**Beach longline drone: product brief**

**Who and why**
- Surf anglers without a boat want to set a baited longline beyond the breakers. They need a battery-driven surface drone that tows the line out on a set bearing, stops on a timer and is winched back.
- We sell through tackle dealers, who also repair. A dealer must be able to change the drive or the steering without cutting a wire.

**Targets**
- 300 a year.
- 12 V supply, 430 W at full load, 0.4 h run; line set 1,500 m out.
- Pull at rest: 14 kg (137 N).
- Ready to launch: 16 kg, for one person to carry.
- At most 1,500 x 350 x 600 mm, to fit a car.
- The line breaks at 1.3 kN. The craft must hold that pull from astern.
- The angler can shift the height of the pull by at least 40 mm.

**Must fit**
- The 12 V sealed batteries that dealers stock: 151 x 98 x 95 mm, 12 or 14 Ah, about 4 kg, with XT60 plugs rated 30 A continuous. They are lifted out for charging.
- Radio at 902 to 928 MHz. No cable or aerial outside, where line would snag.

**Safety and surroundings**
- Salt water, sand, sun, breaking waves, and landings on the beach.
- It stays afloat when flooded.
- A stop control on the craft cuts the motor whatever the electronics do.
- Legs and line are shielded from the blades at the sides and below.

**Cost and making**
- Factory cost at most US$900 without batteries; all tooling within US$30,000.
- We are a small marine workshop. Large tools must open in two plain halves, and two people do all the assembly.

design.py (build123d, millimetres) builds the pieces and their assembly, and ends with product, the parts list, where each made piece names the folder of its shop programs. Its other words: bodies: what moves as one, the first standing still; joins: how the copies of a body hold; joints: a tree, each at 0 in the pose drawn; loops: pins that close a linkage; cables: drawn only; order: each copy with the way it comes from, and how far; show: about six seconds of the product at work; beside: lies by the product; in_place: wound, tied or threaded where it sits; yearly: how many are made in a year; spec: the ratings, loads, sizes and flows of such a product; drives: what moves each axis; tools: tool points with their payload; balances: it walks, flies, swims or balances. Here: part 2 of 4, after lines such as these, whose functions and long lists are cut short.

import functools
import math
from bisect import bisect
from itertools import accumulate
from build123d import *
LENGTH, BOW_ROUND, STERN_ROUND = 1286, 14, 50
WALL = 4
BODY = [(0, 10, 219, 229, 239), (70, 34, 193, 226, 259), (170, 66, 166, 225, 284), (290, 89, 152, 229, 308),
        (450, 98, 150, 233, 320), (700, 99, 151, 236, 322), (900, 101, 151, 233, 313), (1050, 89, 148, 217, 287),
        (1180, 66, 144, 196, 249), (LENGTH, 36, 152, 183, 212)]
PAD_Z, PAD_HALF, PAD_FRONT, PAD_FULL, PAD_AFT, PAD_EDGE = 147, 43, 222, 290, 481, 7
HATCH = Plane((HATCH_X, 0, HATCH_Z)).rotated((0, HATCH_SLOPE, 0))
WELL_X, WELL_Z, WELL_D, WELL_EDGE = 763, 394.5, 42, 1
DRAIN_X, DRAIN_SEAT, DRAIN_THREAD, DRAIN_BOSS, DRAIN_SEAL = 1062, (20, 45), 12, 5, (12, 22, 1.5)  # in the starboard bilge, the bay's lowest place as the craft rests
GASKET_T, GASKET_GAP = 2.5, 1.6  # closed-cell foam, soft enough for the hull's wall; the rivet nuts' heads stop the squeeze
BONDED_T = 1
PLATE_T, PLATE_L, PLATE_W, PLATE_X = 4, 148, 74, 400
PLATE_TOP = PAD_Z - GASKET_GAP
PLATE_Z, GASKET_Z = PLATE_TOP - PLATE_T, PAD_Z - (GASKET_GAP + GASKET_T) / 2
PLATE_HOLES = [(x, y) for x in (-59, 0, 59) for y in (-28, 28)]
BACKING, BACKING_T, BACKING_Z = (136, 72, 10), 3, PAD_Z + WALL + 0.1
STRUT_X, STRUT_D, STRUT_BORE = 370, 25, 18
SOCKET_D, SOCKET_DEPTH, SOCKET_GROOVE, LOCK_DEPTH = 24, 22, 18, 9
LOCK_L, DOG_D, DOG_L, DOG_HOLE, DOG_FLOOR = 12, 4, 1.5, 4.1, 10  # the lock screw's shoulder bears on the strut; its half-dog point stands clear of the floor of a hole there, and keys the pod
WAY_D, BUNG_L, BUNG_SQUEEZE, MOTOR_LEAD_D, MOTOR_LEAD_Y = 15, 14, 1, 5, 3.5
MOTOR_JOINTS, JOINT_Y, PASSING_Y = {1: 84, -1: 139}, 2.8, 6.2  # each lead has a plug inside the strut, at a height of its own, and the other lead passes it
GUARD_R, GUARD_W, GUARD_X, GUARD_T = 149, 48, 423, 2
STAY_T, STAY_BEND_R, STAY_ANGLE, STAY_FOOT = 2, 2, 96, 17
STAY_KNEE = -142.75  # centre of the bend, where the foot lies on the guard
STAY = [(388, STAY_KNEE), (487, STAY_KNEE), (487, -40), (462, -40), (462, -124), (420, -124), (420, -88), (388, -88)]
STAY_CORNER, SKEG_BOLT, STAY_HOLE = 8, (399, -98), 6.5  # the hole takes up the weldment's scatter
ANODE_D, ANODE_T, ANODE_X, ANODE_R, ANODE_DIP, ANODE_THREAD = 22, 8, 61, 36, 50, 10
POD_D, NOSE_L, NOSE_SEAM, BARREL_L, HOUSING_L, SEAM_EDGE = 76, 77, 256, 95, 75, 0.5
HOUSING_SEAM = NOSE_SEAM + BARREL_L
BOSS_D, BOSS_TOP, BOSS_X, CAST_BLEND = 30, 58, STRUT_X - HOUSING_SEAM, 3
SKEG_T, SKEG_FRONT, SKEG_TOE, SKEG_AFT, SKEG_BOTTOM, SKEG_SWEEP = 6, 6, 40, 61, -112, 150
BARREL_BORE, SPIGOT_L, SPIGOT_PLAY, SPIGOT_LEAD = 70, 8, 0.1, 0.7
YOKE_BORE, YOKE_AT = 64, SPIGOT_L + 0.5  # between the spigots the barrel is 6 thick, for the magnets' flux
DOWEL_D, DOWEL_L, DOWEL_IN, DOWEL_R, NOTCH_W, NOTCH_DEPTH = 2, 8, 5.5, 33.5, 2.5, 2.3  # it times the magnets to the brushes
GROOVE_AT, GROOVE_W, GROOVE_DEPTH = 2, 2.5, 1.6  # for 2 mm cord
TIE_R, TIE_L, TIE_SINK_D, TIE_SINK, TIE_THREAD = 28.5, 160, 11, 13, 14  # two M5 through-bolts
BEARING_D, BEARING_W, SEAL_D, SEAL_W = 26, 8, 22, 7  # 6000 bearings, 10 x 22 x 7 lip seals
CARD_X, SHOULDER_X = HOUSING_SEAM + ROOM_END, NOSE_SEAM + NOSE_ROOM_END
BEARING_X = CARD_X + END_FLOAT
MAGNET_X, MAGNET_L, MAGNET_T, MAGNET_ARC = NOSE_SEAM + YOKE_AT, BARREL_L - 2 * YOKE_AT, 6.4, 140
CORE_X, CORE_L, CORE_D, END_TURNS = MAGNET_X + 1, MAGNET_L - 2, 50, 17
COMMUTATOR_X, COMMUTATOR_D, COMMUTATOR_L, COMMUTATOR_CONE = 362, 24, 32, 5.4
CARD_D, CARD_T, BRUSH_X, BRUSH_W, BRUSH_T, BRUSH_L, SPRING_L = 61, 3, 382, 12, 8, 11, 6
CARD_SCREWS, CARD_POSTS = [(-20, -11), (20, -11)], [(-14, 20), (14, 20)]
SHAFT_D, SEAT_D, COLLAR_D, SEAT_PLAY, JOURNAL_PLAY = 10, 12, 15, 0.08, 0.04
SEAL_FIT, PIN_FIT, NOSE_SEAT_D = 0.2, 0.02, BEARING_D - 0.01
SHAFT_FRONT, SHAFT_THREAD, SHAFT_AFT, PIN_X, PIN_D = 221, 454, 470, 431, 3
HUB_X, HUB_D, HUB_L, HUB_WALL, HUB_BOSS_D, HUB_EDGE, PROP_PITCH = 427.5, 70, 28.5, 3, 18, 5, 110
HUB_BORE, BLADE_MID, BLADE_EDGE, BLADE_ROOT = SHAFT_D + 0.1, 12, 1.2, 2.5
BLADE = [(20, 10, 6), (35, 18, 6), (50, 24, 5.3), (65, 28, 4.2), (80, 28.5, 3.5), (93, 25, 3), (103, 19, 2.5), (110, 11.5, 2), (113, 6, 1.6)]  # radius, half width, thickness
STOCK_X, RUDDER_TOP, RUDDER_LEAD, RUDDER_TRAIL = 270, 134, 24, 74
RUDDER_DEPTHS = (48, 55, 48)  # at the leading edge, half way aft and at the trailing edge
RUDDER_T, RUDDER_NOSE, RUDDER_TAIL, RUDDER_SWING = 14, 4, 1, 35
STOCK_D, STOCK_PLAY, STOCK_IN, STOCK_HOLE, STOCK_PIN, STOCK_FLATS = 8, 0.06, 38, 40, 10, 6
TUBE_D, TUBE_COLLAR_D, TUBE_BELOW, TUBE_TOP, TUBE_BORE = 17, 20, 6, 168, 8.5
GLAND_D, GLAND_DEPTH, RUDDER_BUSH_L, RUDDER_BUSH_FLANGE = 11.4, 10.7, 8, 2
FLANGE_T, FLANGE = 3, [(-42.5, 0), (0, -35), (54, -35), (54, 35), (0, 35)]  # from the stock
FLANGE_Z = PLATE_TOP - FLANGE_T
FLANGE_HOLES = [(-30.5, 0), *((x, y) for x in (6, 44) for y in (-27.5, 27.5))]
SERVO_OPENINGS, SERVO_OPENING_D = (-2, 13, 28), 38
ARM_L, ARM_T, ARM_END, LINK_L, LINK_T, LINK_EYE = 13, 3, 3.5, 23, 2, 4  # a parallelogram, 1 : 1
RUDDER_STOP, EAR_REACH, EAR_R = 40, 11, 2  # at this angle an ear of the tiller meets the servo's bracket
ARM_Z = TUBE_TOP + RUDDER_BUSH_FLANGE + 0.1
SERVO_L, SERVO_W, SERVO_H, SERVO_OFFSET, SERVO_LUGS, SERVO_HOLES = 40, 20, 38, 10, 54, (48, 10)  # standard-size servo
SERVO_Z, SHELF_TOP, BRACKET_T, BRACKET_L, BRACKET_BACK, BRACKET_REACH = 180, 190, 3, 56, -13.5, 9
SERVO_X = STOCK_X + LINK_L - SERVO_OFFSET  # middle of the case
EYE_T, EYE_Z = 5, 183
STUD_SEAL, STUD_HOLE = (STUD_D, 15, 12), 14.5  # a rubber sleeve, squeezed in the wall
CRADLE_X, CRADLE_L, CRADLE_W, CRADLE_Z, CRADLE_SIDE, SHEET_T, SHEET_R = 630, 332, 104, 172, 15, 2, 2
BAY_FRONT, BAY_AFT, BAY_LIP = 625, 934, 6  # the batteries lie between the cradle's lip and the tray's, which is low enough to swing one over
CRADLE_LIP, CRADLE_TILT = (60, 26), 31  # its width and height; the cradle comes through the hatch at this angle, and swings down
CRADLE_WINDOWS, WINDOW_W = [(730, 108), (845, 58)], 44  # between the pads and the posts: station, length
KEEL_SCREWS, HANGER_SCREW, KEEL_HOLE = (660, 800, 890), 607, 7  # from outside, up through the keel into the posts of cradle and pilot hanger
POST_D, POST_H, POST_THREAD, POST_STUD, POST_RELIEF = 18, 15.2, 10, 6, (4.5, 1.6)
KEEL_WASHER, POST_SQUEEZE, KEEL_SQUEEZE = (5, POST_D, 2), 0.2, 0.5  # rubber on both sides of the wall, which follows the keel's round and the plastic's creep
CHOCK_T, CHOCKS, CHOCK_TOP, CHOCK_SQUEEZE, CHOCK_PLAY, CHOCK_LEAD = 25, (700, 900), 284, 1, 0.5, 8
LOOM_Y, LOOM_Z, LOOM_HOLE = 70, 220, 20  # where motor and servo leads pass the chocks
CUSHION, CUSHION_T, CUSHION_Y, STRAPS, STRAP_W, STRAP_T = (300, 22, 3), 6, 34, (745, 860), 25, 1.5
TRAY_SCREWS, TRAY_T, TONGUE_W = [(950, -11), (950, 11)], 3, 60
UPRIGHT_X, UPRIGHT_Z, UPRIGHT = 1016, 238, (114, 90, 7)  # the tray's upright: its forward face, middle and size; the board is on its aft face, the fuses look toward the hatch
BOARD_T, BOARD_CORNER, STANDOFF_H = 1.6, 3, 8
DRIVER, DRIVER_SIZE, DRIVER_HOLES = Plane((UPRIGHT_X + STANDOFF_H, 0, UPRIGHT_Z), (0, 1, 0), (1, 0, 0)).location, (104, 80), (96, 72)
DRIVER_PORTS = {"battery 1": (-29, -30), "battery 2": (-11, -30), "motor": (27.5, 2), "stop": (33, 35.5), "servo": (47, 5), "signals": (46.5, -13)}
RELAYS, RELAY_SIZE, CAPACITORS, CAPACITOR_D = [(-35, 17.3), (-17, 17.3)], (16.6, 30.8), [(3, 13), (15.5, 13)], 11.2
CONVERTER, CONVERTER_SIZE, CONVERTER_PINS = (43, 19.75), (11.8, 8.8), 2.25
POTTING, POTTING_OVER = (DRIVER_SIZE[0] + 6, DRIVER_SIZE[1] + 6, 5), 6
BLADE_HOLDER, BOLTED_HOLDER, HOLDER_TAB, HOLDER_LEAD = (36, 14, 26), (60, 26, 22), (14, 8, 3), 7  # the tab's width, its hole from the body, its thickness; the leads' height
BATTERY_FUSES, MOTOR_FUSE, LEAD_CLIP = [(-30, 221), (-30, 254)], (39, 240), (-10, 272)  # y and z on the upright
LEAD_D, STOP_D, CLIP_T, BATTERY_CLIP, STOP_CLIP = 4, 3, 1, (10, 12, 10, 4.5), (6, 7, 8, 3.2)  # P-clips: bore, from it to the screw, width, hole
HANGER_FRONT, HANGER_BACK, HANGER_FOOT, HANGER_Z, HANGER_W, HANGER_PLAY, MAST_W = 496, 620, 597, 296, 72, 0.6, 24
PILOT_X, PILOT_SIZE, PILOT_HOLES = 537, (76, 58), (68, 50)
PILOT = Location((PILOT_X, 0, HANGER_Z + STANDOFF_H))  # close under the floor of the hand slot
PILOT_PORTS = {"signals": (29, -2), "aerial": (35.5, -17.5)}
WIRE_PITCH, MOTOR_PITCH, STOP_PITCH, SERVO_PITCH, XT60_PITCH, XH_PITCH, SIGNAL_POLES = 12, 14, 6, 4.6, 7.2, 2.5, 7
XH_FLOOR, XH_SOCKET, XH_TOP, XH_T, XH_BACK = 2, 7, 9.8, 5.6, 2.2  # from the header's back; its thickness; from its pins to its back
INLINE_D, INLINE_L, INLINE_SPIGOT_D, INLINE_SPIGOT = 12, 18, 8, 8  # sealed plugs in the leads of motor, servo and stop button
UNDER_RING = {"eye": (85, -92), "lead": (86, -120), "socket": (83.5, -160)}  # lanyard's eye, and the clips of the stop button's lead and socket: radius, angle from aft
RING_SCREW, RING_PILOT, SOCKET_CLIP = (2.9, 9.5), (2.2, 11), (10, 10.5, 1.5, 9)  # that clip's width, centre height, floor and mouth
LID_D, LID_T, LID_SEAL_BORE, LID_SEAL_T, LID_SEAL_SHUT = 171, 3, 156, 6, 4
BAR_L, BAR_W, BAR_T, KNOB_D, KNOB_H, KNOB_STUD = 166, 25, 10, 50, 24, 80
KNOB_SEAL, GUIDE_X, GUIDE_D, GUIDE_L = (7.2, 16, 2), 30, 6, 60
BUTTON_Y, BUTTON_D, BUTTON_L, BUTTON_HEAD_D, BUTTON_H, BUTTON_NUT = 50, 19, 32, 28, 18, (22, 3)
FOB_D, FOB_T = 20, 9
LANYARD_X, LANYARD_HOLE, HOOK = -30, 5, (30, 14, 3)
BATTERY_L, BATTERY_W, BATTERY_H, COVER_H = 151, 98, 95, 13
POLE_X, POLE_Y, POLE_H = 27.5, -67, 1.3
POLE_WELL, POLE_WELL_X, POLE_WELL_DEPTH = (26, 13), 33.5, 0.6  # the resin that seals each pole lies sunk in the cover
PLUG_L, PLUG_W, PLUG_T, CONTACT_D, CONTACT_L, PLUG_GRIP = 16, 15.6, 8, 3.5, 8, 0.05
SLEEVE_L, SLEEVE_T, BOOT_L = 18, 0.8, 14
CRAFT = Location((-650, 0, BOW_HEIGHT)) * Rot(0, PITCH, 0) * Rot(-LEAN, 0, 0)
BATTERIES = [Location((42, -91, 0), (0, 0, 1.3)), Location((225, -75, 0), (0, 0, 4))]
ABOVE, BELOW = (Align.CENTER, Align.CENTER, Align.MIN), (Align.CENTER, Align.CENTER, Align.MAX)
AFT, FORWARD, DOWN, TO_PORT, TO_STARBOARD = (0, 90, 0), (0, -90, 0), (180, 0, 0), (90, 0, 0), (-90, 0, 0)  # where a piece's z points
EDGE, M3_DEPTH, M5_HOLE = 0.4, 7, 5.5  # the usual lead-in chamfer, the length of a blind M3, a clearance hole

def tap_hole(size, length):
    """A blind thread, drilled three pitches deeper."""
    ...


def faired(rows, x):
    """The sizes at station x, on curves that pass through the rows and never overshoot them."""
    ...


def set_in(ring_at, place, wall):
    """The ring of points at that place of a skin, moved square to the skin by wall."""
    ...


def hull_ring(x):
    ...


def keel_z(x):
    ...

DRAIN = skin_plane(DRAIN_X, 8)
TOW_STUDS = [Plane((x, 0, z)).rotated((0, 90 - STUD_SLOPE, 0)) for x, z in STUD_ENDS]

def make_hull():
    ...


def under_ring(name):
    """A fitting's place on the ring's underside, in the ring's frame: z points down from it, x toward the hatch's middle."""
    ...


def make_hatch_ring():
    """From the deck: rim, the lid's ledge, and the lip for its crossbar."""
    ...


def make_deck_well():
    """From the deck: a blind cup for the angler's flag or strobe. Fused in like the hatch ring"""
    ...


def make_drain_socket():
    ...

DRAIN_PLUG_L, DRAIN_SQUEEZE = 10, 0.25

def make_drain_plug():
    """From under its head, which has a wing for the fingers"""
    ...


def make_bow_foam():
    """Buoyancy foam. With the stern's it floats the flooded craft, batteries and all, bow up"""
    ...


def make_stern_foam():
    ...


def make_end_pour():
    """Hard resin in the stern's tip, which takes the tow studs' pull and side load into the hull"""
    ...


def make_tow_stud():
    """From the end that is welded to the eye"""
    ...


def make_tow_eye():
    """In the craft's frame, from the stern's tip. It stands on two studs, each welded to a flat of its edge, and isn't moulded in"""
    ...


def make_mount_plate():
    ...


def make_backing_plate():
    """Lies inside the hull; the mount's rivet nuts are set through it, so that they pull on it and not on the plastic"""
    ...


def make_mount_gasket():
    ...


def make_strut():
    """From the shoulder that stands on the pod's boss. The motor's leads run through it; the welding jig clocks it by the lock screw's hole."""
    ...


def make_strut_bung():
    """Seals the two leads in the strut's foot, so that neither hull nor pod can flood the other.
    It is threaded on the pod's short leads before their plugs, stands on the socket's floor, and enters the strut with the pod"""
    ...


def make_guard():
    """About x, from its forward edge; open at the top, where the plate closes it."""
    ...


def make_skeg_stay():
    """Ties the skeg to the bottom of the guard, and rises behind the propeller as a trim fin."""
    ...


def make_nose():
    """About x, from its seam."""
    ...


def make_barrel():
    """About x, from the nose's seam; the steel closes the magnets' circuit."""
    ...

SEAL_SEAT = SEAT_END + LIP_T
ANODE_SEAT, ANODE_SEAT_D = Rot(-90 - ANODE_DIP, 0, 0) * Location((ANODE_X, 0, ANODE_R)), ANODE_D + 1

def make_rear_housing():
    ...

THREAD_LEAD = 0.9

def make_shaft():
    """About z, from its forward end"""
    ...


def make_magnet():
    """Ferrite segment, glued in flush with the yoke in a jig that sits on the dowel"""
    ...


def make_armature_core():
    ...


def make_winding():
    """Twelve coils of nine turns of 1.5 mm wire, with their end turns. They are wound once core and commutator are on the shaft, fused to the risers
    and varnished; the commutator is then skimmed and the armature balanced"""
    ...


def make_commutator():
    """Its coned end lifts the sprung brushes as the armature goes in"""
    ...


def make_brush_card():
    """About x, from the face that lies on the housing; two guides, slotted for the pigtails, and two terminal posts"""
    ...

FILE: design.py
def make_brush():
    """From the commutator's axis"""
    with BuildPart() as p:
        Box(BRUSH_W, BRUSH_T, COMMUTATOR_D / 2 + BRUSH_L, align=ABOVE)
        Cylinder(COMMUTATOR_D / 2, BRUSH_W, rotation=AFT, mode=Mode.SUBTRACT)
    return p.part


SPRING_D, SPRING_WIRE, SPRING_COILS, SPRING_FREE = 6, 0.5, 5, 11


def make_brush_spring():
    return make_ring(SPRING_D - 2 * SPRING_WIRE, SPRING_D, SPRING_L)


def helicoid(x, radius):
    return BLADE_MID + PROP_PITCH * math.atan2(x, radius) / math.tau


def blade():
    """Lens sections on the helicoid, cut square to the span."""
    across, sections = [k / 4 for k in range(-4, 5)], []
    for radius, half, t in BLADE:
        back, face = ([(half * s, radius, helicoid(half * s, radius) + side * (BLADE_EDGE + (t - BLADE_EDGE) * (1 - s * s)) / 2) for s in across] for side in (1, -1))
        skins = [Edge.make_spline([Vector(q) for q in points], parameters=list(range(9))) for points in (back, face)]
        sections.append(Wire([skins[0], Edge.make_line(back[-1], face[-1]), skins[1], Edge.make_line(face[0], back[0])]))
    return Solid.make_loft(sections)


def propeller_outside():
    """Hub and blades, blended at their roots."""
    one = blade()
    with BuildPart() as p:
        with BuildSketch():
            Circle(HUB_D / 2)
        extrude(amount=HUB_L, taper=0.6)
        fillet(p.edges().sort_by(Axis.Z)[-1], HUB_EDGE)
        with PolarLocations(0, 2):
            add(one)
        fillet(p.edges(Select.NEW), BLADE_ROOT)
    return p.part


def hub_room():
    """The cored hollow of the hub, round its boss and four ribs, with the drive pin's slot."""
    depth, pin = HUB_L - HUB_WALL, PIN_X - HUB_X
    with BuildPart() as p:
        with BuildSketch():
            Circle(HUB_D / 2 - HUB_WALL)
        extrude(amount=depth, taper=1)
        fillet(p.edges().sort_by(Axis.Z)[-1], HUB_EDGE - HUB_WALL)
        with BuildSketch(Plane.XY.offset(depth)):
            Circle(HUB_BOSS_D / 2 + 0.4)
        extrude(amount=1 - depth, taper=1, mode=Mode.SUBTRACT)
        for turn in (45, -45):
            with BuildSketch(Plane.XY.offset(depth)):
                Rectangle(HUB_D, 2.2, rotation=turn)
            extrude(amount=8 - depth, taper=1, mode=Mode.SUBTRACT)
        Box(PIN_D + 0.2, HUB_BOSS_D + 2, pin + PIN_D / 2, align=ABOVE)
    return p.part


def make_propeller():
    """About z, from the hub's open face"""
    outside, room = propeller_outside(), hub_room()
    with BuildPart() as p:
        add(outside)
        add(room, mode=Mode.SUBTRACT)
        Hole(HUB_BORE / 2)
    return p.part


# ======== Rudder
def rudder_foil():
    """A round nose, arcs out to the stock and straight flanks to a blunt trailing edge."""
    with BuildSketch() as s:
        with BuildLine():
            flank = JernArc((0, RUDDER_T / 2), (-1, 0), RUDDER_ENTRY_R, RUDDER_ENTRY)
            RadiusArc(flank @ 1, (-RUDDER_LEAD, 0), -RUDDER_NOSE)
            back = JernArc((0, RUDDER_T / 2), (1, 0), 150, -5.2)
            Polyline(back @ 1, (RUDDER_TRAIL, RUDDER_TAIL), (RUDDER_TRAIL, 0))
            mirror(about=Plane.XZ)
        make_face()
    return s.sketch


RUDDER_ENTRY = math.degrees(2 * math.atan2(RUDDER_T / 2 - RUDDER_NOSE, RUDDER_LEAD - RUDDER_NOSE))
RUDDER_ENTRY_R = RUDDER_NOSE + (RUDDER_LEAD - RUDDER_NOSE) / math.sin(math.radians(RUDDER_ENTRY))
RUDDER_BOTTOM = list(zip((-RUDDER_LEAD - 1, RUDDER_LEAD, RUDDER_TRAIL + 1), (-d for d in RUDDER_DEPTHS)))


def make_rudder_blade():
    """From the stock's axis at its top edge."""
    foil = rudder_foil()
    with BuildPart() as p:
        with BuildSketch(Plane.XZ):
            with BuildLine():
                ThreePointArc(*RUDDER_BOTTOM)
                Polyline(RUDDER_BOTTOM[-1], (RUDDER_TRAIL + 1, 0), (-RUDDER_LEAD - 1, 0), RUDDER_BOTTOM[0])
            make_face()
        extrude(amount=RUDDER_T, both=True)
        extrude(foil, amount=-60, dir=(0, 0, 1), mode=Mode.INTERSECT)
        Hole(STOCK_D / 2, STOCK_HOLE)
        with Locations(Location((0, 0, -STOCK_PIN), TO_PORT)):
            Hole(PIN_D / 2)
    return p.part


FLATS_L = ARM_T - 0.2
STOCK_TOP = ARM_Z + FLATS_L - RUDDER_TOP


def make_rudder_stock():
    """From the blade's top edge"""
    with BuildPart() as p:
        with Locations((0, 0, STOCK_TOP)):
            Cylinder((STOCK_D - STOCK_PLAY) / 2, STOCK_TOP + STOCK_IN, align=BELOW)
            chamfer(p.edges().filter_by(GeomType.CIRCLE), EDGE)
            with GridLocations(STOCK_FLATS + 2, 0, 2, 1):
                Box(2, STOCK_D, FLATS_L, align=BELOW, mode=Mode.SUBTRACT)
            tap_hole(3, M3_DEPTH)
        with Locations(Location((0, 0, -STOCK_PIN), TO_PORT)):
            Hole((PIN_D - PIN_FIT) / 2)
    return p.part


TUBE_L = TUBE_TOP - FLANGE_Z


def make_rudder_tube():
    """From the shoulder under the flange; a bush and an O-ring sit in each end"""
    with BuildPart() as p:
        Cylinder(TUBE_D / 2, TUBE_L, align=ABOVE)
        Cylinder(TUBE_COLLAR_D / 2, TUBE_BELOW, align=BELOW)
        for end in (Location((0, 0, TUBE_L)), Location((0, 0, -TUBE_BELOW), DOWN)):
            with Locations(end):
                CounterBoreHole(TUBE_BORE / 2, GLAND_D / 2, GLAND_DEPTH)
        chamfer([e for k in (0, -1) for e in p.faces().sort_by(Axis.Z)[k].edges()], EDGE)
    return p.part


RUDDER_BUSH_D, RUDDER_BUSH_RIM, RUDDER_BUSH_BORE = GLAND_D + 0.08, 15, STOCK_D + 0.1  # the bore closes to size as it is pressed in; tiller and blade keep it there


def make_rudder_bush():
    """From the underside of its flange"""
    with BuildPart() as p:
        Cylinder(RUDDER_BUSH_RIM / 2, RUDDER_BUSH_FLANGE, align=ABOVE)
        Cylinder(RUDDER_BUSH_D / 2, RUDDER_BUSH_L, align=BELOW)
        chamfer(p.edges().sort_by(Axis.Z)[0], EDGE)
        Hole(RUDDER_BUSH_BORE / 2)
    return p.part


def flange_outline():
    with BuildSketch() as s:
        Polygon(*FLANGE, align=None)
        fillet(s.vertices(), 8)
    return s.sketch


def make_rudder_flange():
    """From the stock's axis"""
    outline = flange_outline()
    with BuildPart() as p:
        extrude(outline, amount=FLANGE_T)
        Hole(TUBE_D / 2 + 0.1)
        with Locations(*FLANGE_HOLES):
            Hole(4.5 / 2)
    return p.part


def make_rudder_backing():
    """Lies inside the hull; the flange's rivet nuts are set through it, so that they swell and grip in metal and not in the plastic"""
    outline = flange_outline()
    with BuildPart() as p:
        extrude(outline, amount=BACKING_T)
        with Locations(*((x, 0) for x in SERVO_OPENINGS)):
            Hole(SERVO_OPENING_D / 2)
        with Locations(*FLANGE_HOLES):
            Hole(RIVET_NUT[4][0] / 2 + 0.05)
    return p.part


def make_rudder_gasket():
    outline = flange_outline()
    with BuildPart() as p:
        with BuildSketch():
            add(outline)
            with Locations((SERVO_X - STOCK_X, 0)):
                RectangleRounded(BRACKET_L + 8, 34, 10, mode=Mode.SUBTRACT)
            with Locations(*FLANGE_HOLES):
                Circle(9 / 2, mode=Mode.SUBTRACT)
        extrude(amount=GASKET_T)
    return p.part


def folded(points, t, r):
    """The section of a sheet t thick; points run along its middle and turn square to the left at each bend, of inside radius r."""
    points = [Vector(q) for q in points]
    normals = [(b - a).normalized().rotate(Axis.Z, 90) for a, b in zip(points, points[1:])]
    mitres = [normals[0], *(m + n for m, n in zip(normals, normals[1:])), normals[-1]]
    inner, outer = ([q + m * side * t / 2 for q, m in zip(points, mitres)] for side in (1, -1))
    with BuildSketch() as s:
        with BuildLine():
            FilletPolyline(*inner, radius=r)
            FilletPolyline(*outer, radius=r + t)
            for end in (0, -1):
                Line(inner[end], outer[end])
        make_face()
    return s.sketch


BRACKET_H, BRACKET_NOTCH, SERVO_WINDOW = SHELF_TOP - PLATE_TOP, 7, SERVO_L + 0.6


def make_servo_bracket():
    """From the flange's top, under the middle of the servo"""
    y, z = BRACKET_BACK + BRACKET_T / 2, BRACKET_H - BRACKET_T / 2
    section = Plane.YZ * folded([(BRACKET_REACH, z), (y, z), (y, 0)], BRACKET_T, BRACKET_T)
    with BuildPart() as p:
        extrude(section, amount=BRACKET_L / 2, both=True)
        with Locations((0, 0, BRACKET_H)):
            Box(SERVO_WINDOW, 40, BRACKET_NOTCH, align=BELOW, mode=Mode.SUBTRACT)
            with GridLocations(*SERVO_HOLES, 2, 2):
                Hole(3 / 2, BRACKET_T)
    return p.part


def make_servo_case():
    """From the middle of its top face, the output pointing down"""
    with BuildPart() as p:
        with BuildSketch():
            RectangleRounded(SERVO_L, SERVO_W, 1.5)
        extrude(amount=SERVO_H)
        with BuildSketch(Plane.XY.offset(SHELF_TOP - SERVO_Z)):
            RectangleRounded(SERVO_LUGS, SERVO_W - 1, 1.5)
            with GridLocations(*SERVO_HOLES, 2, 2):
                Circle(3.6 / 2, mode=Mode.SUBTRACT)
        extrude(amount=2.5)
        with Locations((SERVO_OFFSET, 0, 0)):
            Cylinder(6.5, 2, align=BELOW)
            Hole(6.1 / 2, 6)
    return p.part


def arm_outline(hub):
    with BuildSketch() as s:
        Circle(hub)
        with Locations((0, ARM_L)):
            Circle(ARM_END)
        with BuildLine():
            lean = math.asin((hub - ARM_END) / ARM_L)
            side = [(r * math.cos(lean), y + r * math.sin(lean)) for r, y in ((hub, 0), (ARM_END, ARM_L))]
            Polyline(*side, *((-x, y) for x, y in side[::-1]), close=True)
        make_face()
    return s.sketch


def make_servo_horn():
    """The servo's splined output with its metal horn"""
    outline = arm_outline(4.5)
    with BuildPart() as p:
        extrude(outline, amount=ARM_T, dir=(0, 0, 1))
        Cylinder(4.5, SERVO_Z - ARM_Z - 2.2, align=ABOVE)
        Cylinder(3, SERVO_Z - ARM_Z + 5.8, align=ABOVE)
        with Locations((0, ARM_L)):
            Hole(3 / 2)
    return p.part


def make_tiller():
    """Driven on the stock's two flats. Its ears stop a blade that is knocked over before the link meets anything"""
    outline = arm_outline(7.5)
    droop = math.degrees(math.asin((-BRACKET_BACK - BRACKET_T - EAR_R) / EAR_REACH)) - RUDDER_STOP
    with BuildPart() as p:
        extrude(outline, amount=ARM_T, dir=(0, 0, 1))
        with BuildSketch():
            for turn in (-droop, 180 + droop):
                with PolarLocations(EAR_REACH / 2, 1, turn):
                    SlotCenterToCenter(EAR_REACH, 2 * EAR_R)
        extrude(amount=ARM_T)
        with BuildSketch():
            Circle(STOCK_D / 2 + 0.1)
            Rectangle(STOCK_FLATS + 0.2, STOCK_D + 1, mode=Mode.INTERSECT)
        extrude(amount=ARM_T, mode=Mode.SUBTRACT)
        with Locations((0, ARM_L)):
            Hole(3 / 2)
    return p.part


def make_link():
    with BuildPart() as p:
        with BuildSketch():
            SlotCenterToCenter(LINK_L, 2 * ARM_END + 0.5)
        extrude(amount=LINK_T)
        with GridLocations(LINK_L, 0, 2, 1):
            Hole(LINK_EYE / 2)
    return p.part


# ======== Inside
CLINCH_HOLE, POST_HOLE = {3: 4.2, 4: 5.4}, 6.4
CRADLE_FRONT = BAY_FRONT + SHEET_R - CRADLE_X  # where the lip's bend begins


def make_cradle():
    """From the middle of its underside, where the sides begin: a channel for two batteries end to end, with a lip ahead that stops them"""
    x, y, z = BAY_FRONT - SHEET_T / 2 - CRADLE_X, (CRADLE_W - SHEET_T) / 2, SHEET_T / 2
    channel = Plane.YZ * folded([(-y, CRADLE_SIDE), (-y, z), (y, z), (y, CRADLE_SIDE)], SHEET_T, SHEET_R)
    lip = Plane.XZ * folded([(x, CRADLE_LIP[1]), (x, z), (0, z)], SHEET_T, SHEET_R)
    with BuildPart() as p:
        extrude(channel, amount=CRADLE_L, dir=(1, 0, 0))
        extrude(lip, amount=CRADLE_LIP[0] / 2, both=True)
        with BuildSketch():
            for station, length in CRADLE_WINDOWS:
                with Locations((station - CRADLE_X, 0)):
                    RectangleRounded(length, WINDOW_W, 10)
        extrude(amount=SHEET_T, mode=Mode.SUBTRACT)
        with Locations(*((x - CRADLE_X, 0) for x in KEEL_SCREWS)):
            Hole(POST_HOLE / 2)
        with Locations(*((x - CRADLE_X, y) for x, y in TRAY_SCREWS)):
            Hole(CLINCH_HOLE[4] / 2)
    return p.part


def make_keel_post():
    """From the shoulder under cradle or hanger, to which it is bolted on the bench. Its thread for the keel screw is blind, so that no water passes it"""
    with BuildPart() as p:
        Cylinder(POST_D / 2, POST_H, align=BELOW)
        Cylinder(POST_RELIEF[0] / 2, POST_RELIEF[1], align=ABOVE)
        with Locations((0, 0, POST_RELIEF[1])):
            Cylinder(6 / 2, POST_STUD - POST_RELIEF[1], align=ABOVE)
        chamfer(p.edges().sort_by(Axis.Z)[-1], THREAD_LEAD)
        with Locations(Location((0, 0, -POST_H), DOWN)):
            tap_hole(5, POST_THREAD)
    return p.part


def make_chock(x):
    """Foam between a battery and the hull's side at station x, flat as cut (y, z of the craft)"""
    wall = [(p.Y, p.Z) for p in set_in(hull_ring, x, WALL - CHOCK_SQUEEZE)[6:31]]
    beam = lambda z: next(a[0] + (b[0] - a[0]) * (z - a[1]) / (b[1] - a[1]) for a, b in zip(wall, wall[1:]) if a[1] <= z < b[1])
    foot, mid, inner, side = CRADLE_Z + 4, faired(BODY, x)[2], BATTERY_W / 2 + CHOCK_PLAY, CRADLE_W / 2
    with BuildPart() as p:
        with BuildSketch():
            with BuildLine():
                for low, high in ((foot, mid), (mid, CHOCK_TOP)):
                    ThreePointArc(*((beam(z), z) for z in (low, (low + high) / 2, high)))
                Polyline((beam(CHOCK_TOP), CHOCK_TOP), (inner + CHOCK_LEAD, CHOCK_TOP), (inner, CHOCK_TOP - 2 * CHOCK_LEAD), (inner, CRADLE_Z + CRADLE_SIDE),
                         (side, CRADLE_Z + CRADLE_SIDE), (side, foot), (beam(foot), foot))
            make_face()
            with Locations((LOOM_Y, LOOM_Z)):
                Circle(LOOM_HOLE / 2, mode=Mode.SUBTRACT)
        extrude(amount=CHOCK_T / 2, both=True)
    return p.part


def make_battery_pad():
    with BuildPart() as p:
        with BuildSketch():
            RectangleRounded(*CUSHION)
        extrude(amount=CUSHION_T)
    return p.part


def make_strap():
    """Round the cradle, at the height of a battery, with its buckle"""
    high = SHEET_T + CUSHION_T + BATTERY_H
    with BuildPart() as p:
        with BuildSketch(Plane.YZ), Locations((0, high / 2)):
            RectangleRounded(CRADLE_W + 2 * STRAP_T, high + 2 * STRAP_T, 4 + STRAP_T)
            RectangleRounded(CRADLE_W, high, 4, mode=Mode.SUBTRACT)
        extrude(amount=STRAP_W / 2, both=True)
        with Locations((0, -20, high)):
            Box(STRAP_W + 6, 30, 6, align=ABOVE)
    return p.part


FLOOR_Z, LIP_H = CRADLE_Z + SHEET_T, CUSHION_T + BAY_LIP
FUSE_PLACES = [Plane((UPRIGHT_X, y, z), along, (-1, 0, 0)).location for (y, z), along in (*((at, (0, 1, 0)) for at in BATTERY_FUSES), (MOTOR_FUSE, (0, 0, -1)))]
CLIP_PLACE = Plane((UPRIGHT_X, *LEAD_CLIP), (0, 1, 0), (-1, 0, 0)).location
# The clinched studs on which the three fuse holders and the clip are bolted, at the upright's forward face
TRAY_STUDS = [*(place * Location((0, size[1] / 2 + HOLDER_TAB[1])) for place, size in zip(FUSE_PLACES, (BLADE_HOLDER, BLADE_HOLDER, BOLTED_HOLDER))), CLIP_PLACE]


def upright_outline():
    """y and z from the middle of the board."""
    with BuildSketch() as s:
        RectangleRounded(*UPRIGHT)
        with GridLocations(*DRIVER_HOLES, 2, 2):
            Circle(CLINCH_HOLE[3] / 2, mode=Mode.SUBTRACT)
        with Locations(*((stud.position.Y, stud.position.Z - UPRIGHT_Z) for stud in TRAY_STUDS)):
            Circle(4 / 2, mode=Mode.SUBTRACT)
    return s.sketch


def make_driver_tray():
    """From the cradle's floor, under the upright's forward face. The tongue is screwed to the cradle, and its lip stops the aft battery.
    The upright holds board and fuses out of the bilge, and spreads the board's heat"""
    front, half, middle = BAY_AFT - UPRIGHT_X, TRAY_T / 2, UPRIGHT_Z - FLOOR_Z
    tongue = Plane.XZ * folded([(front + half, LIP_H), (front + half, half), (half, half), (half, middle - UPRIGHT[1] / 2)], TRAY_T, TRAY_T)
    upright = Plane.YZ.shift_origin((0, 0, middle)) * upright_outline()
    with BuildPart() as p:
        extrude(tongue, amount=TONGUE_W / 2, both=True)
        extrude(upright, amount=TRAY_T, dir=(1, 0, 0))
        with Locations(*((x - UPRIGHT_X, y, TRAY_T) for x, y in TRAY_SCREWS)):
            Hole(4.5 / 2, TRAY_T)
    return p.part


def driver_pads(name):
    """(x, y) on the driver board of the wires of one lead; in a pair, plus is the second."""
    (x, y), steps = DRIVER_PORTS[name], (-1, 0, 1) if name == "servo" else (-0.5, 0.5)
    dx, dy = {"motor": (0, MOTOR_PITCH), "stop": (STOP_PITCH, 0), "servo": (0, SERVO_PITCH)}.get(name, (0, WIRE_PITCH))
    return [(x + k * dx, y + k * dy) for k in steps]


SERVO_WIRE_D, SIGNAL_D = 1.3, 5
WIRE_SIZES = {"battery 1": LEAD_D, "battery 2": LEAD_D, "motor": MOTOR_LEAD_D, "stop": STOP_D, "servo": SERVO_WIRE_D}


def make_potting():
    """From the driver board's underside. Soft resin, cast on the upright in a frame that is taken off again: it covers both faces of the board, every pad and the end of every lead.
    Only the sealed cases of relays, capacitors and converter stand out of it"""
    under = STANDOFF_H - TRAY_T
    with BuildPart() as p:
        with BuildSketch(Plane.XY.offset(-under)):
            RectangleRounded(*POTTING)
        extrude(amount=under + BOARD_T + POTTING_OVER)
        with BuildSketch():
            RectangleRounded(*DRIVER_SIZE, BOARD_CORNER)
        extrude(amount=BOARD_T, mode=Mode.SUBTRACT)
        with GridLocations(*DRIVER_HOLES, 2, 2):
            Cylinder(CLINCH_HOLE[3] / 2, under, align=BELOW, mode=Mode.SUBTRACT)
            Cylinder(PAN_HEADS[3][0] / 2, BOARD_T + PAN_HEADS[3][1], align=ABOVE, mode=Mode.SUBTRACT)
        with BuildSketch(Plane.XY.offset(BOARD_T)):
            with Locations(*RELAYS):
                Rectangle(*RELAY_SIZE)
            with Locations(*CAPACITORS):
                Circle(CAPACITOR_D / 2)
            with Locations(CONVERTER):
                Rectangle(*CONVERTER_SIZE)
            for name, d in WIRE_SIZES.items():
                with Locations(*driver_pads(name)):
                    Circle(d / 2)
            with Locations(DRIVER_PORTS["signals"]):
                Circle(SIGNAL_D / 2)
        extrude(amount=POTTING_OVER, mode=Mode.SUBTRACT)
    return p.part


def make_fuse_holder(length, width, height):
    """Sealed, with its fuse under a cap and a tab for one screw; the leads enter at its ends, along x"""
    tab, reach, thick = HOLDER_TAB
    with BuildPart() as p:
        with BuildSketch():
            RectangleRounded(length, width, 3)
        extrude(amount=2 * HOLDER_LEAD)
        with BuildSketch():
            RectangleRounded(length - 6, width - 2, 2)
        extrude(amount=height)
        fillet(p.edges().group_by(Axis.Z)[-1], 1.5)
        with BuildSketch():
            SlotCenterPoint((0, width / 2 + reach / 2), (0, width / 2 + reach), tab)
        extrude(amount=thick)
        with Locations((0, width / 2 + reach, thick)):
            Hole(4.5 / 2)
    return p.part


def make_p_clip(bore, reach, width, hole):
    """From under its screw; the leads run along y"""
    with BuildPart() as p:
        with BuildSketch():
            Circle(width / 2)
            Rectangle(reach, width, align=(Align.MIN, Align.CENTER))
            Circle(hole / 2, mode=Mode.SUBTRACT)
        extrude(amount=2 * CLIP_T)
        with Locations(Location((reach, 0, CLIP_T + bore / 2), TO_PORT)):
            Cylinder(bore / 2 + CLIP_T, width - 1)
            Hole(bore / 2)
    return p.part


def make_socket_clip():
    """From under its screw. Its jaws park the stop button's socket, along y"""
    width, centre, floor, mouth = SOCKET_CLIP
    with BuildPart() as p:
        with BuildSketch(Plane.XZ):
            Rectangle(mouth, centre, align=(Align.CENTER, Align.MIN))
            with Locations((0, centre)):
                Circle(INLINE_D / 2 + CLIP_T)
                Circle((INLINE_D - PLUG_GRIP) / 2, mode=Mode.SUBTRACT)
                Rectangle(mouth, INLINE_D, align=(Align.CENTER, Align.MIN), mode=Mode.SUBTRACT)
        extrude(amount=width / 2, both=True)
        with Locations((0, 0, centre)):
            CounterBoreHole(3.2 / 2, 6.4 / 2, centre - floor)
    return p.part


def make_screw_eye():
    """From under its collar; the eye stands across x"""
    with BuildPart() as p:
        Cylinder(RING_SCREW[0] / 2, RING_SCREW[1], align=BELOW)
        Cylinder(3, 3, align=ABOVE)
        with Locations(Location((0, 0, 7), AFT)):
            Torus(5, 1.2)
    return p.part

HANGER_END, MAST_H = HANGER_BACK - SHEET_T - SHEET_R - PILOT_X, HANGER_Z - (keel_z(HANGER_SCREW) + WALL + KEEL_WASHER[2] - POST_SQUEEZE + POST_H)  # where the mast's bends begin; from shelf to foot


def hanger_plan():
    front = HANGER_FRONT - PILOT_X
    with BuildSketch() as plan:
        with Locations((front, 0)):
            Rectangle(PILOT_SIZE[0] + 6, HANGER_W, align=(Align.MIN, Align.CENTER))
        chamfer(plan.vertices(), 4)
        Rectangle(HANGER_END, MAST_W, align=(Align.MIN, Align.CENTER))
        with GridLocations(*PILOT_HOLES, 2, 2):
            Circle(CLINCH_HOLE[3] / 2, mode=Mode.SUBTRACT)
    return plan.sketch


def make_pilot_hanger():
    """Its mast stands on a keel post of its own, and one keel screw holds it;
    two grooves in the bow's foam only guide the shelf and keep it from swaying"""
    plan, x, z = hanger_plan(), HANGER_END + SHEET_R + SHEET_T / 2, SHEET_T / 2
    mast = Plane.XZ * folded([(HANGER_FOOT - PILOT_X, z - MAST_H), (x, z - MAST_H), (x, z), (x - 6, z)], SHEET_T, SHEET_R)
    with BuildPart() as p:
        extrude(plan, amount=SHEET_T, dir=(0, 0, 1))
        extrude(mast, amount=MAST_W / 2, both=True)
        with Locations((HANGER_SCREW - PILOT_X, 0, SHEET_T - MAST_H)):
            Hole(POST_HOLE / 2, SHEET_T)
    return p.part


def make_board(size, holes, more=()):
    """Bare, with its mounting holes and the large holes of its parts"""
    with BuildPart() as p:
        with BuildSketch():
            RectangleRounded(*size, BOARD_CORNER)
        extrude(amount=BOARD_T)
        with GridLocations(*holes, 2, 2):
            Hole(3.2 / 2)
        for x, y, d in more:
            with Locations((x, y)):
                Hole(d / 2)
    return p.part


def make_driver_board():
    drills = {"battery 1": 3.75, "battery 2": 3.75, "motor": 4.4, "stop": 2.15}
    return make_board(DRIVER_SIZE, DRIVER_HOLES, [(*pad, d) for name, d in drills.items() for pad in driver_pads(name)])


def make_pilot_board():
    return make_board(PILOT_SIZE, PILOT_HOLES)


# ======== Hatch lid
def make_lid():
    with BuildPart() as p:
        Cylinder(LID_D / 2, LID_T, align=ABOVE)
        Hole(9 / 2)
        with Locations((0, BUTTON_Y)):
            Hole(BUTTON_D / 2 + 0.1)
    return p.part


def make_lid_seal():
    """Lies on the hatch's ledge"""
    return make_ring(LID_SEAL_BORE, LID_D, LID_SEAL_T)


def make_crossbar():
    """Bears under the hatch's lip; the lid's guide pin keeps it from turning with the knob"""
    with BuildPart() as p:
        with BuildSketch():
            SlotOverall(BAR_L, BAR_W)
        extrude(amount=BAR_T)
        Hole(8 / 2)
        with Locations((GUIDE_X, 0)):
            Hole((GUIDE_D + 1) / 2)
        with Locations((LANYARD_X, 0)):
            Hole(LANYARD_HOLE / 2)
    return p.part


def make_snap_hook():
    """On the lid's lanyard, from the end that the cord is tied to; its gate is drawn shut"""
    length, width, wire = HOOK
    with BuildPart() as p:
        with BuildSketch(), Locations((length / 2, 0)):
            SlotOverall(length, width)
            SlotOverall(length - 2 * wire, width - 2 * wire, mode=Mode.SUBTRACT)
        extrude(amount=wire / 2, both=True)
        fillet(p.edges().filter_by(Plane.XY), 0.4 * wire)
    return p.part


def make_knob():
    """Star knob with an M8 stud, which points to -z"""
    with BuildPart() as p:
        with BuildSketch(Plane.XY.offset(KNOB_H)) as star:
            Circle(KNOB_D / 2)
            with PolarLocations(KNOB_D / 2 + 5, 6):
                Circle(10, mode=Mode.SUBTRACT)
            fillet(star.vertices(), 3)
        extrude(amount=-12)
        Cylinder(10, KNOB_H, align=ABOVE)
        Cylinder(8 / 2, KNOB_STUD, align=BELOW)
    return p.part


def make_stop_button():
    """From the lid's outer face, its mushroom toward -z."""
    with BuildPart() as p:
        with Locations((0, 0, -BUTTON_H)):
            Cylinder(BUTTON_HEAD_D / 2, BUTTON_H / 2, align=ABOVE)
        fillet(p.edges().sort_by(Axis.Z)[0], 5)
        Cylinder(BUTTON_D / 2 - 2, BUTTON_H / 2, align=BELOW)
        Cylinder(BUTTON_D / 2 + 2, 3, align=BELOW)
        Cylinder(BUTTON_D / 2, BUTTON_L, align=ABOVE)
    return p.part


def make_key_fob():
    """The hand magnet that works the pilot's reed switches, with an eye for its lanyard"""
    with BuildPart() as p:
        Cylinder(FOB_D / 2, FOB_T, align=ABOVE)
        with BuildSketch(), Locations((FOB_D / 2, 0)):
            SlotCenterToCenter(FOB_D, FOB_D / 2)
        extrude(amount=FOB_T / 3)
        with Locations((FOB_D, 0)):
            Hole(4 / 2)
    return p.part


# ======== Batteries and plugs
def make_battery_case():
    with BuildPart() as p:
        with BuildSketch():
            RectangleRounded(BATTERY_W - 1, BATTERY_L - 1, 3)
        extrude(amount=BATTERY_H - COVER_H)
    return p.part


VENT_SIZE, VENT_AT, VENT_T = (37, 131), (26, 8), 1


def make_battery_cover(vents=False):
    """With two M5 poles; one make has two sunk strips over its valves."""
    with BuildPart() as p:
        with BuildSketch(Plane.XY.offset(BATTERY_H)):
            RectangleRounded(BATTERY_W, BATTERY_L, 3.5)
        extrude(amount=-COVER_H)
        fillet(p.edges().group_by(Axis.Z)[-1], 1.5)
        with BuildSketch(Plane.XY.offset(BATTERY_H)), Locations((0, POLE_Y)), GridLocations(2 * POLE_WELL_X, 0, 2, 1):
            SlotOverall(*POLE_WELL)
        extrude(amount=-POLE_WELL_DEPTH, mode=Mode.SUBTRACT)
        with Locations((0, POLE_Y, BATTERY_H + POLE_H)), GridLocations(2 * POLE_X, 0, 2, 1):
            Cylinder(5.5, POLE_H + POLE_WELL_DEPTH, align=BELOW)
            Hole(5 / 2, 9)
        if vents:
            with Locations((0, VENT_AT[1], BATTERY_H)), GridLocations(2 * VENT_AT[0], 0, 2, 1):
                Box(*VENT_SIZE, VENT_T, align=BELOW, mode=Mode.SUBTRACT)
    return p.part


def make_valve_strip():
    with BuildPart() as p:
        Box(*VENT_SIZE, VENT_T, align=BELOW)
    return p.part


LUG_REACH = 19


def make_ring_lug():
    """Crimp lug for M5, its sleeved barrel toward -y."""
    with BuildPart() as p:
        with BuildSketch():
            Circle(5)
            Rectangle(5, 8, align=(Align.CENTER, Align.MAX))
        extrude(amount=1)
        with Locations(Location((0, -7, 2.5), TO_PORT)):
            Cylinder(3, LUG_REACH - 7, align=ABOVE)
        Hole(5.3 / 2)
    return p.part


def xt60_outline():
    """Keyed by two bevels on the minus side; on the XT60, male and female, plus is the contact at the square side."""
    with BuildSketch() as s:
        Rectangle(PLUG_W, PLUG_T)
        chamfer(s.vertices().group_by(Axis.X)[0], 2.5)
    return s.sketch


def make_plug():
    """XT60, two contacts at 7.2; the leads enter at x = 0."""
    end = Plane.YZ * xt60_outline()
    with BuildPart() as p:
        extrude(end, amount=PLUG_L)
        with Locations(Plane.YZ.offset(PLUG_L)), GridLocations(XT60_PITCH, 0, 2, 1):
            Hole(CONTACT_D / 2, CONTACT_L)
    return p.part


def make_lead_sleeve():
    """Heat-shrink that holds a battery's two leads together, along z."""
    with BuildPart() as p:
        with BuildSketch():
            SlotCenterToCenter(LEAD_D, LEAD_D + 2 * SLEEVE_T)
            SlotCenterToCenter(LEAD_D, LEAD_D + 0.2, mode=Mode.SUBTRACT)
        extrude(amount=SLEEVE_L)
    return p.part


def make_plug_boot():
    """Heat-shrink over a plug's solder cups, from the plug's back toward -x."""
    with BuildPart() as p:
        for x, width, thick in ((0, PLUG_W, PLUG_T), (-BOOT_L, XT60_PITCH + LEAD_D + 2 * SLEEVE_T, LEAD_D + 2 * SLEEVE_T)):
            with BuildSketch(Plane.YZ.offset(x)):
                SlotOverall(width, thick)
        loft()
        with BuildSketch(Plane.YZ):
            SlotCenterToCenter(XT60_PITCH, LEAD_D + 0.2)
        extrude(amount=-BOOT_L, mode=Mode.SUBTRACT)
    return p.part


def make_inline_plug(male):
    """Half of a sealed plug in a lead, keyed by a flat; the wires enter at x = 0"""
    d = INLINE_SPIGOT_D + PLUG_GRIP * male
    with BuildPart() as p:
        with BuildSketch(Plane.YZ):
            Circle(INLINE_D / 2)
        extrude(amount=INLINE_L)
        with BuildSketch(Plane.YZ.offset(INLINE_L)):
            Circle(d / 2)
            with Locations((0, 1)):
                Rectangle(d, d, mode=Mode.INTERSECT)
        extrude(amount=INLINE_SPIGOT if male else -INLINE_SPIGOT - 0.5, mode=Mode.ADD if male else Mode.SUBTRACT)
    return p.part


def make_signal_plug(poles, less=0):
    """XH housing with its key, from the back of the header that it sits in"""
    with BuildPart() as p:
        with Locations((0, 0, XH_FLOOR)):
            Box(4.1 - less, XH_PITCH * poles + 0.8 - less, XH_TOP - XH_FLOOR, align=ABOVE)
            with Locations((-2.3, 0)):
                Box(1, XH_PITCH * (poles - 1), XH_TOP - XH_FLOOR, align=ABOVE)
        with Locations((0, 0, XH_TOP)), GridLocations(0, XH_PITCH, 1, poles):
            Box(2.2, 1.9, 1, align=BELOW, mode=Mode.SUBTRACT)
    return p.part


def make_header(poles):
    """XH side-entry header, 2.5 mm pitch"""
    plug = make_signal_plug(poles, PLUG_GRIP)
    with BuildPart() as p:
        Box(XH_T, XH_PITCH * poles + 2.4, XH_SOCKET, align=ABOVE)
        add(plug, mode=Mode.SUBTRACT)
    return p.part


# ======== Standard parts
def make_ring(bore, outside, thick):
    """A washer or plain ring, standing on z = 0."""
    with BuildPart() as p:
        Cylinder(outside / 2, thick, align=ABOVE)
        Hole(bore / 2)
    return p.part


def make_o_ring(bore, cord):
    with BuildPart() as p:
        Torus((bore + cord) / 2, cord / 2)
    return p.part


def make_pin(d, length):
    with BuildPart() as p:
        Cylinder(d / 2, length, align=ABOVE)
        chamfer(p.edges().filter_by(GeomType.CIRCLE), 0.1 * d)
    return p.part


PAN_HEADS = {2.9: (5.5, 2.4), 3: (5.6, 2.4), 4: (8, 3.1), 5: (9.5, 3.7), 6: (12, 4.6)}


def make_pan_screw(d, length):
    """ISO 7045, or a tapping screw with its head."""
    head, high = PAN_HEADS[d]
    with BuildPart() as p:
        Cylinder(head / 2, high, align=ABOVE)
        fillet(p.edges().sort_by(Axis.Z)[-1], 0.55 * high)
        with Locations((0, 0, high)), PolarLocations(0, 2, angular_range=180):
            Box(d, d / 5, high / 2, align=BELOW, mode=Mode.SUBTRACT)
        Cylinder(d / 2, length, align=BELOW)
    return p.part


def make_cap_screw(d, length, head, high, key, shoulder=None):
    """ISO 4762; with a shoulder (diameter, length), a shoulder screw."""
    with BuildPart() as p:
        Cylinder(d / 2, length, align=BELOW)
        Cylinder(head / 2, high, align=ABOVE)
        if shoulder:
            Cylinder(shoulder[0] / 2, shoulder[1], align=BELOW)
        with BuildSketch(Plane.XY.offset(high)):
            RegularPolygon(key / 2, 6, major_radius=False)
        extrude(amount=-d / 2, mode=Mode.SUBTRACT)
    return p.part


def make_dog_screw():
    """ISO 4028 M6 with the short dog point, from its top face."""
    with BuildPart() as p:
        Cylinder(6 / 2, LOCK_L - DOG_L, align=BELOW)
        Cylinder(DOG_D / 2, LOCK_L, align=BELOW)
        with BuildSketch():
            RegularPolygon(3 / 2, 6, major_radius=False)
        extrude(amount=-3, mode=Mode.SUBTRACT)
    return p.part


def make_lock_nut(d):
    """ISO 10511"""
    flats, body, high = {4: (7, 3.2, 5), 5: (8, 4.7, 6.2), 8: (13, 6.8, 9.2)}[d]
    with BuildPart() as p:
        with BuildSketch():
            RegularPolygon(flats / 2, 6, major_radius=False)
        extrude(amount=body)
        Cylinder(0.47 * flats, high, align=ABOVE)
        fillet(p.edges().sort_by(Axis.Z)[-1], 0.1 * d)
        Hole(d / 2)
    return p.part


def make_thin_nut(d, flats, high):
    with BuildPart() as p:
        with BuildSketch():
            RegularPolygon(flats / 2, 6, major_radius=False)
        extrude(amount=high)
        Hole(d / 2)
    return p.part


def make_clinch_stud():
    """M4 x 12, from the sheet's far face."""
    with BuildPart() as p:
        Cylinder(4 / 2, 12, align=ABOVE)
    return p.part


def make_clinch_nut():
    """M4"""
    with BuildPart() as p:
        Cylinder(7.9 / 2, 2, align=ABOVE)
        Cylinder(CLINCH_HOLE[4] / 2, 0.9, align=BELOW)
        Hole(4 / 2)
    return p.part


RIVET_GRIP = BACKING_Z + BACKING_T - PAD_Z
RIVET_NUT, RIVET_BULGE = {4: (6, 9, 21), 6: (9, 15, 25)}, 1.5  # body, head, length


def make_rivet_nut(d):
    """Closed-end rivet nut as set, its head under z = 0."""
    body, head, length = RIVET_NUT[d]
    with BuildPart() as p:
        Cylinder(head / 2, GASKET_GAP, align=BELOW)
        Cylinder(body / 2, length, align=ABOVE)
        with Locations((0, 0, RIVET_GRIP)):
            Cylinder(body / 2 + RIVET_BULGE, RIVET_BULGE, align=ABOVE)
        with Locations(Location((0, 0, -GASKET_GAP), DOWN)):
            CounterBoreHole(d / 2, d / 2 + 0.3, GASKET_GAP + RIVET_GRIP + 2, length)
    return p.part


def make_lip_seal():
    with BuildPart() as p:
        with BuildSketch(Plane.XZ):
            r, rim = SHAFT_D / 2, (SEAL_D + SEAL_FIT) / 2
            Polygon((rim, 0), (rim, SEAL_W), (rim - 1.5, SEAL_W), (rim - 1.5, 1.5), (r + 2, 1.5), (r + 2, 6), (r + 0.8, 6), (r - 0.15, 5), (r + 0.8, 2), (r + 0.8, 0), align=None)
        revolve(axis=Axis.Z)
    return p.part


def on(x, y, z, turn=(0, 0, 0)):
    """A place in the craft's frame."""
    return CRAFT * Location((x, y, z), turn)


def point(place, x=0, y=0, z=0):
    """A point given in a piece's own frame, in the frame that the piece is placed in."""
    return (place * Location((x, y, z))).position


def heading(place, x, y, z):
    return point(place, x, y, z) - place.position


SIGNAL_PORT = PILOT * Location((*PILOT_PORTS["signals"], BOARD_T)) * Location((XH_BACK, 0, XH_T / 2), AFT)
RING_PLACES = {name: HATCH.location * under_ring(name) for name in UNDER_RING}
STOP_SOCKET = RING_PLACES["socket"] * Location((0, -INLINE_L / 2, SOCKET_CLIP[1]), (0, 0, 90))


def grid(at, spacing):
    return [(at[0] + i * spacing[0] / 2, at[1] + j * spacing[1] / 2) for i in (-1, 1) for j in (-1, 1)]


if __name__ == "__main__":
    sides, head_z = (-1, 1), PLATE_Z - BONDED_T
    tie_seat = HOUSING_SEAM + HOUSING_L - TIE_SINK
    hub_end, bearings = HUB_X + HUB_L, [on(x, 0, 0, AFT) for x in (BEARING_X, SHOULDER_X - BEARING_W)]
    tube_ends = [on(STOCK_X, 0, TUBE_TOP), on(STOCK_X, 0, FLANGE_Z - TUBE_BELOW, DOWN)]
    brush_ways = [on(BRUSH_X, 0, 0), on(BRUSH_X, 0, 0, DOWN)]
    board_posts = [board * Location(hole) for board, holes in ((DRIVER, DRIVER_HOLES), (PILOT, PILOT_HOLES)) for hole in grid((0, 0), holes)]
    keel_posts = [*((x, CRADLE_Z) for x in KEEL_SCREWS), (HANGER_SCREW, HANGER_Z - MAST_H)]
    keel_heads = [on(x, 0, keel_z(x) - KEEL_WASHER[2] + KEEL_SQUEEZE) for x, _ in keel_posts]
    motor_joints = [on(STRUT_X, side * JOINT_Y, z, FORWARD) for side, z in MOTOR_JOINTS.items()]
    poles = [place * Location((s * POLE_X, POLE_Y, BATTERY_H + POLE_H)) for place in BATTERIES for s in sides]
    chock_turns = [(90, 90, 0), (90, -90, 0)]
    rivet_6, rivet_4, m6_screw = make_rivet_nut(6), make_rivet_nut(4), make_pan_screw(6, 25)
    m4_seal, m5_seal, m6_seal = (make_ring(d, outside, BONDED_T) for d, outside in ((4, 9), (5, 10), (6, 11)))
    m4_screw, m4_short, m3_screw, m3_long, m5_screw = (make_pan_screw(*s) for s in ((4, 20), (4, 8), (3, 6), (3, 8), (5, 8)))
    m5_long, keel_post, keel_washer, post_nut = make_pan_screw(5, 16), make_keel_post(), make_ring(*KEEL_WASHER), make_thin_nut(6, 10, 3)
    tow_stud, tow_seal, ring_screw = make_tow_stud(), make_ring(*STUD_SEAL), make_pan_screw(*RING_SCREW)
    blade_holder, clinch_stud, m4_nut = make_fuse_holder(*BLADE_HOLDER), make_clinch_stud(), make_lock_nut(4)
    outer_ring, inner_ring = make_ring(15.2, BEARING_D, BEARING_W), make_ring(SHAFT_D, 15.1, BEARING_W)
    case_ring, stock_ring, lip_seal, rudder_bush = make_o_ring(66, 2), make_o_ring(8, 2), make_lip_seal(), make_rudder_bush()
    magnet, brush, spring, tie_bolt = make_magnet(), make_brush(), make_brush_spring(), make_cap_screw(5, TIE_L, 8.5, 5, 4)
    pivot = make_cap_screw(3, 5.2, 5.5, 2.5, 2, (3.95, LINK_T + 0.2))
    fore_chock, aft_chock, battery_pad, strap = make_chock(CHOCKS[0]), make_chock(CHOCKS[1]), make_battery_pad(), make_strap()
    clinch_4, standoff = make_clinch_nut(), make_ring(3, CLINCH_HOLE[3], STANDOFF_H)
    case, strip, lug, plug, m8_nut = make_battery_case(), make_valve_strip(), make_ring_lug(), make_plug(), make_lock_nut(8)
    inline_plug, inline_socket, sleeve = make_inline_plug(True), make_inline_plug(False), make_lead_sleeve()
    joint_plug, joint_socket = Location((-INLINE_L, 0, 0)) * inline_plug, Location((INLINE_L, 0, 0), (0, 0, 180)) * inline_socket
    assembly = Compound(children=[
        CRAFT * make_hull(),  # Hull-1
        CRAFT * HATCH.location * make_hatch_ring(),  # Hatch ring-1
        on(WELL_X, 0, WELL_Z) * make_deck_well(),  # Deck well-1
        CRAFT * DRAIN.location * make_drain_socket(),  # Drain socket-1
        CRAFT * DRAIN.offset(DRAIN_BOSS).location * make_ring(*DRAIN_SEAL),  # Drain seal-1
        CRAFT * DRAIN.offset(DRAIN_BOSS + DRAIN_SEAL[2] - DRAIN_SQUEEZE).location * make_drain_plug(),  # Drain plug-1
        CRAFT * make_bow_foam(),  # Bow foam-1
        CRAFT * make_stern_foam(),  # Stern foam-1
        CRAFT * make_end_pour(),  # End pour-1
        on(PLATE_X, 0, BACKING_Z) * make_backing_plate(),  # Backing plate-1
        on(STOCK_X, 0, BACKING_Z) * make_rudder_backing(),  # Rudder backing-1
        *[on(PLATE_X + x, y, PAD_Z) * rivet_6 for x, y in PLATE_HOLES],  # Mount insert
        *[on(STOCK_X + x, y, PAD_Z) * rivet_4 for x, y in FLANGE_HOLES],  # Rudder insert
        on(LENGTH, 0, EYE_Z) * make_tow_eye(),  # Tow eye-1
        *[CRAFT * stud.location * tow_stud for stud in TOW_STUDS],  # Tow stud
        *[CRAFT * stud.offset(-STUD_SEAL[2]).location * tow_seal for stud in TOW_STUDS],  # Tow seal
        on(PLATE_X, 0, PLATE_Z) * make_mount_plate(),  # Mount plate-1
        on(PLATE_X, 0, GASKET_Z) * make_mount_gasket(),  # Mount gasket-1
        *[on(PLATE_X + x, y, head_z) * m6_seal for x, y in PLATE_HOLES],  # Mount seal
        *[on(PLATE_X + x, y, head_z, DOWN) * m6_screw for x, y in PLATE_HOLES],  # Mount screw
        on(STRUT_X, 0, BOSS_TOP) * make_strut(),  # Strut-1
        on(STRUT_X, 0, BOSS_TOP - SOCKET_GROOVE) * make_o_ring(20, 1.5),  # Strut ring-1
        on(STRUT_X, 0, BOSS_TOP - SOCKET_DEPTH) * make_strut_bung(),  # Strut bung-1
        *[joint * joint_plug for joint in motor_joints],  # Motor plug
        *[joint * joint_socket for joint in motor_joints],  # Motor socket
        on(STRUT_X, (SOCKET_D - SPIGOT_PLAY) / 2 - DOG_L + LOCK_L, BOSS_TOP - LOCK_DEPTH, TO_STARBOARD) * make_dog_screw(),  # Lock screw-1
        on(GUARD_X, 0, 0) * make_guard(),  # Guard-1
        on(STAY[0][0], -SKEG_T / 2, STAY_KNEE) * make_skeg_stay(),  # Skeg stay-1
        on(SKEG_BOLT[0], -SKEG_T / 2 - STAY_T, SKEG_BOLT[1], TO_PORT) * make_pan_screw(5, 20),  # Skeg screw-1
        on(SKEG_BOLT[0], SKEG_T / 2, SKEG_BOLT[1], TO_STARBOARD) * make_ring(5.3, 10, 1),  # Skeg washer-1
        on(SKEG_BOLT[0], SKEG_T / 2 + 1, SKEG_BOLT[1], TO_STARBOARD) * make_lock_nut(5),  # Skeg nut-1
        on(HOUSING_SEAM, 0, 0) * ANODE_SEAT * make_ring(M5_HOLE, ANODE_D, ANODE_T),  # Anode-1
        on(HOUSING_SEAM, 0, 0) * ANODE_SEAT * Location((0, 0, ANODE_T)) * m5_long,  # Anode screw-1
        on(NOSE_SEAM, 0, 0) * make_nose(),  # Nose-1
        on(NOSE_SEAM, 0, 0) * make_barrel(),  # Barrel-1
        on(HOUSING_SEAM - YOKE_AT - DOWEL_IN, 0, DOWEL_R, AFT) * make_pin(DOWEL_D, DOWEL_L),  # Barrel dowel-1
        on(HOUSING_SEAM, 0, 0) * make_rear_housing(),  # Rear housing-1
        *[on(x + s * (GROOVE_AT + GROOVE_W / 2), 0, 0, AFT) * case_ring for x, s in ((NOSE_SEAM, 1), (HOUSING_SEAM, -1))],  # Case ring
        *[on(tie_seat, s * TIE_R, 0, AFT) * m5_seal for s in sides],  # Bolt seal
        *[on(tie_seat + BONDED_T, s * TIE_R, 0, AFT) * tie_bolt for s in sides],  # Through bolt
        *[on(MAGNET_X, 0, 0, AFT) * Rot(0, 0, turn) * magnet for turn in (0, 180)],  # Magnet
        *[place * outer_ring for place in bearings],  # Bearing outer
        *[place * inner_ring for place in bearings],  # Bearing inner
        *[on(HOUSING_SEAM + SEAL_SEAT + k * SEAL_W, 0, 0, AFT) * lip_seal for k in (0, 1)],  # Lip seal
        on(CARD_X, 0, 0) * make_brush_card(),  # Brush card-1
        *[on(CARD_X - CARD_T, y, z, FORWARD) * m3_long for y, z in CARD_SCREWS],  # Card screw
        *[place * brush for place in brush_ways],  # Brush
        *[place * Location((0, 0, COMMUTATOR_D / 2 + BRUSH_L)) * spring for place in brush_ways],  # Brush spring
        on(SHAFT_FRONT, 0, 0, AFT) * make_shaft(),  # Shaft-1
        on(CORE_X, 0, 0, AFT) * make_armature_core(),  # Armature core-1
        on(CORE_X, 0, 0, AFT) * make_winding(),  # Winding-1
        on(COMMUTATOR_X, 0, 0, AFT) * make_commutator(),  # Commutator-1
        on(PIN_X, 9, 0, TO_PORT) * make_pin(PIN_D, 18),  # Drive pin-1
        on(HUB_X, 0, 0, AFT) * make_propeller(),  # Propeller-1
        on(hub_end, 0, 0, AFT) * make_ring(8.4, 16, 1.6),  # Propeller washer-1
        on(hub_end + 1.6, 0, 0, AFT) * m8_nut,  # Propeller nut-1
        on(STOCK_X, 0, FLANGE_Z) * make_rudder_flange(),  # Rudder flange-1
        on(STOCK_X, 0, GASKET_Z) * make_rudder_gasket(),  # Rudder gasket-1
        *[on(STOCK_X + x, y, FLANGE_Z, DOWN) * m4_seal for x, y in FLANGE_HOLES],  # Flange seal
        *[on(STOCK_X + x, y, FLANGE_Z - BONDED_T, DOWN) * m4_screw for x, y in FLANGE_HOLES],  # Flange screw
        on(STOCK_X, 0, FLANGE_Z) * make_rudder_tube(),  # Rudder tube-1
        *[end * rudder_bush for end in tube_ends],  # Rudder bush
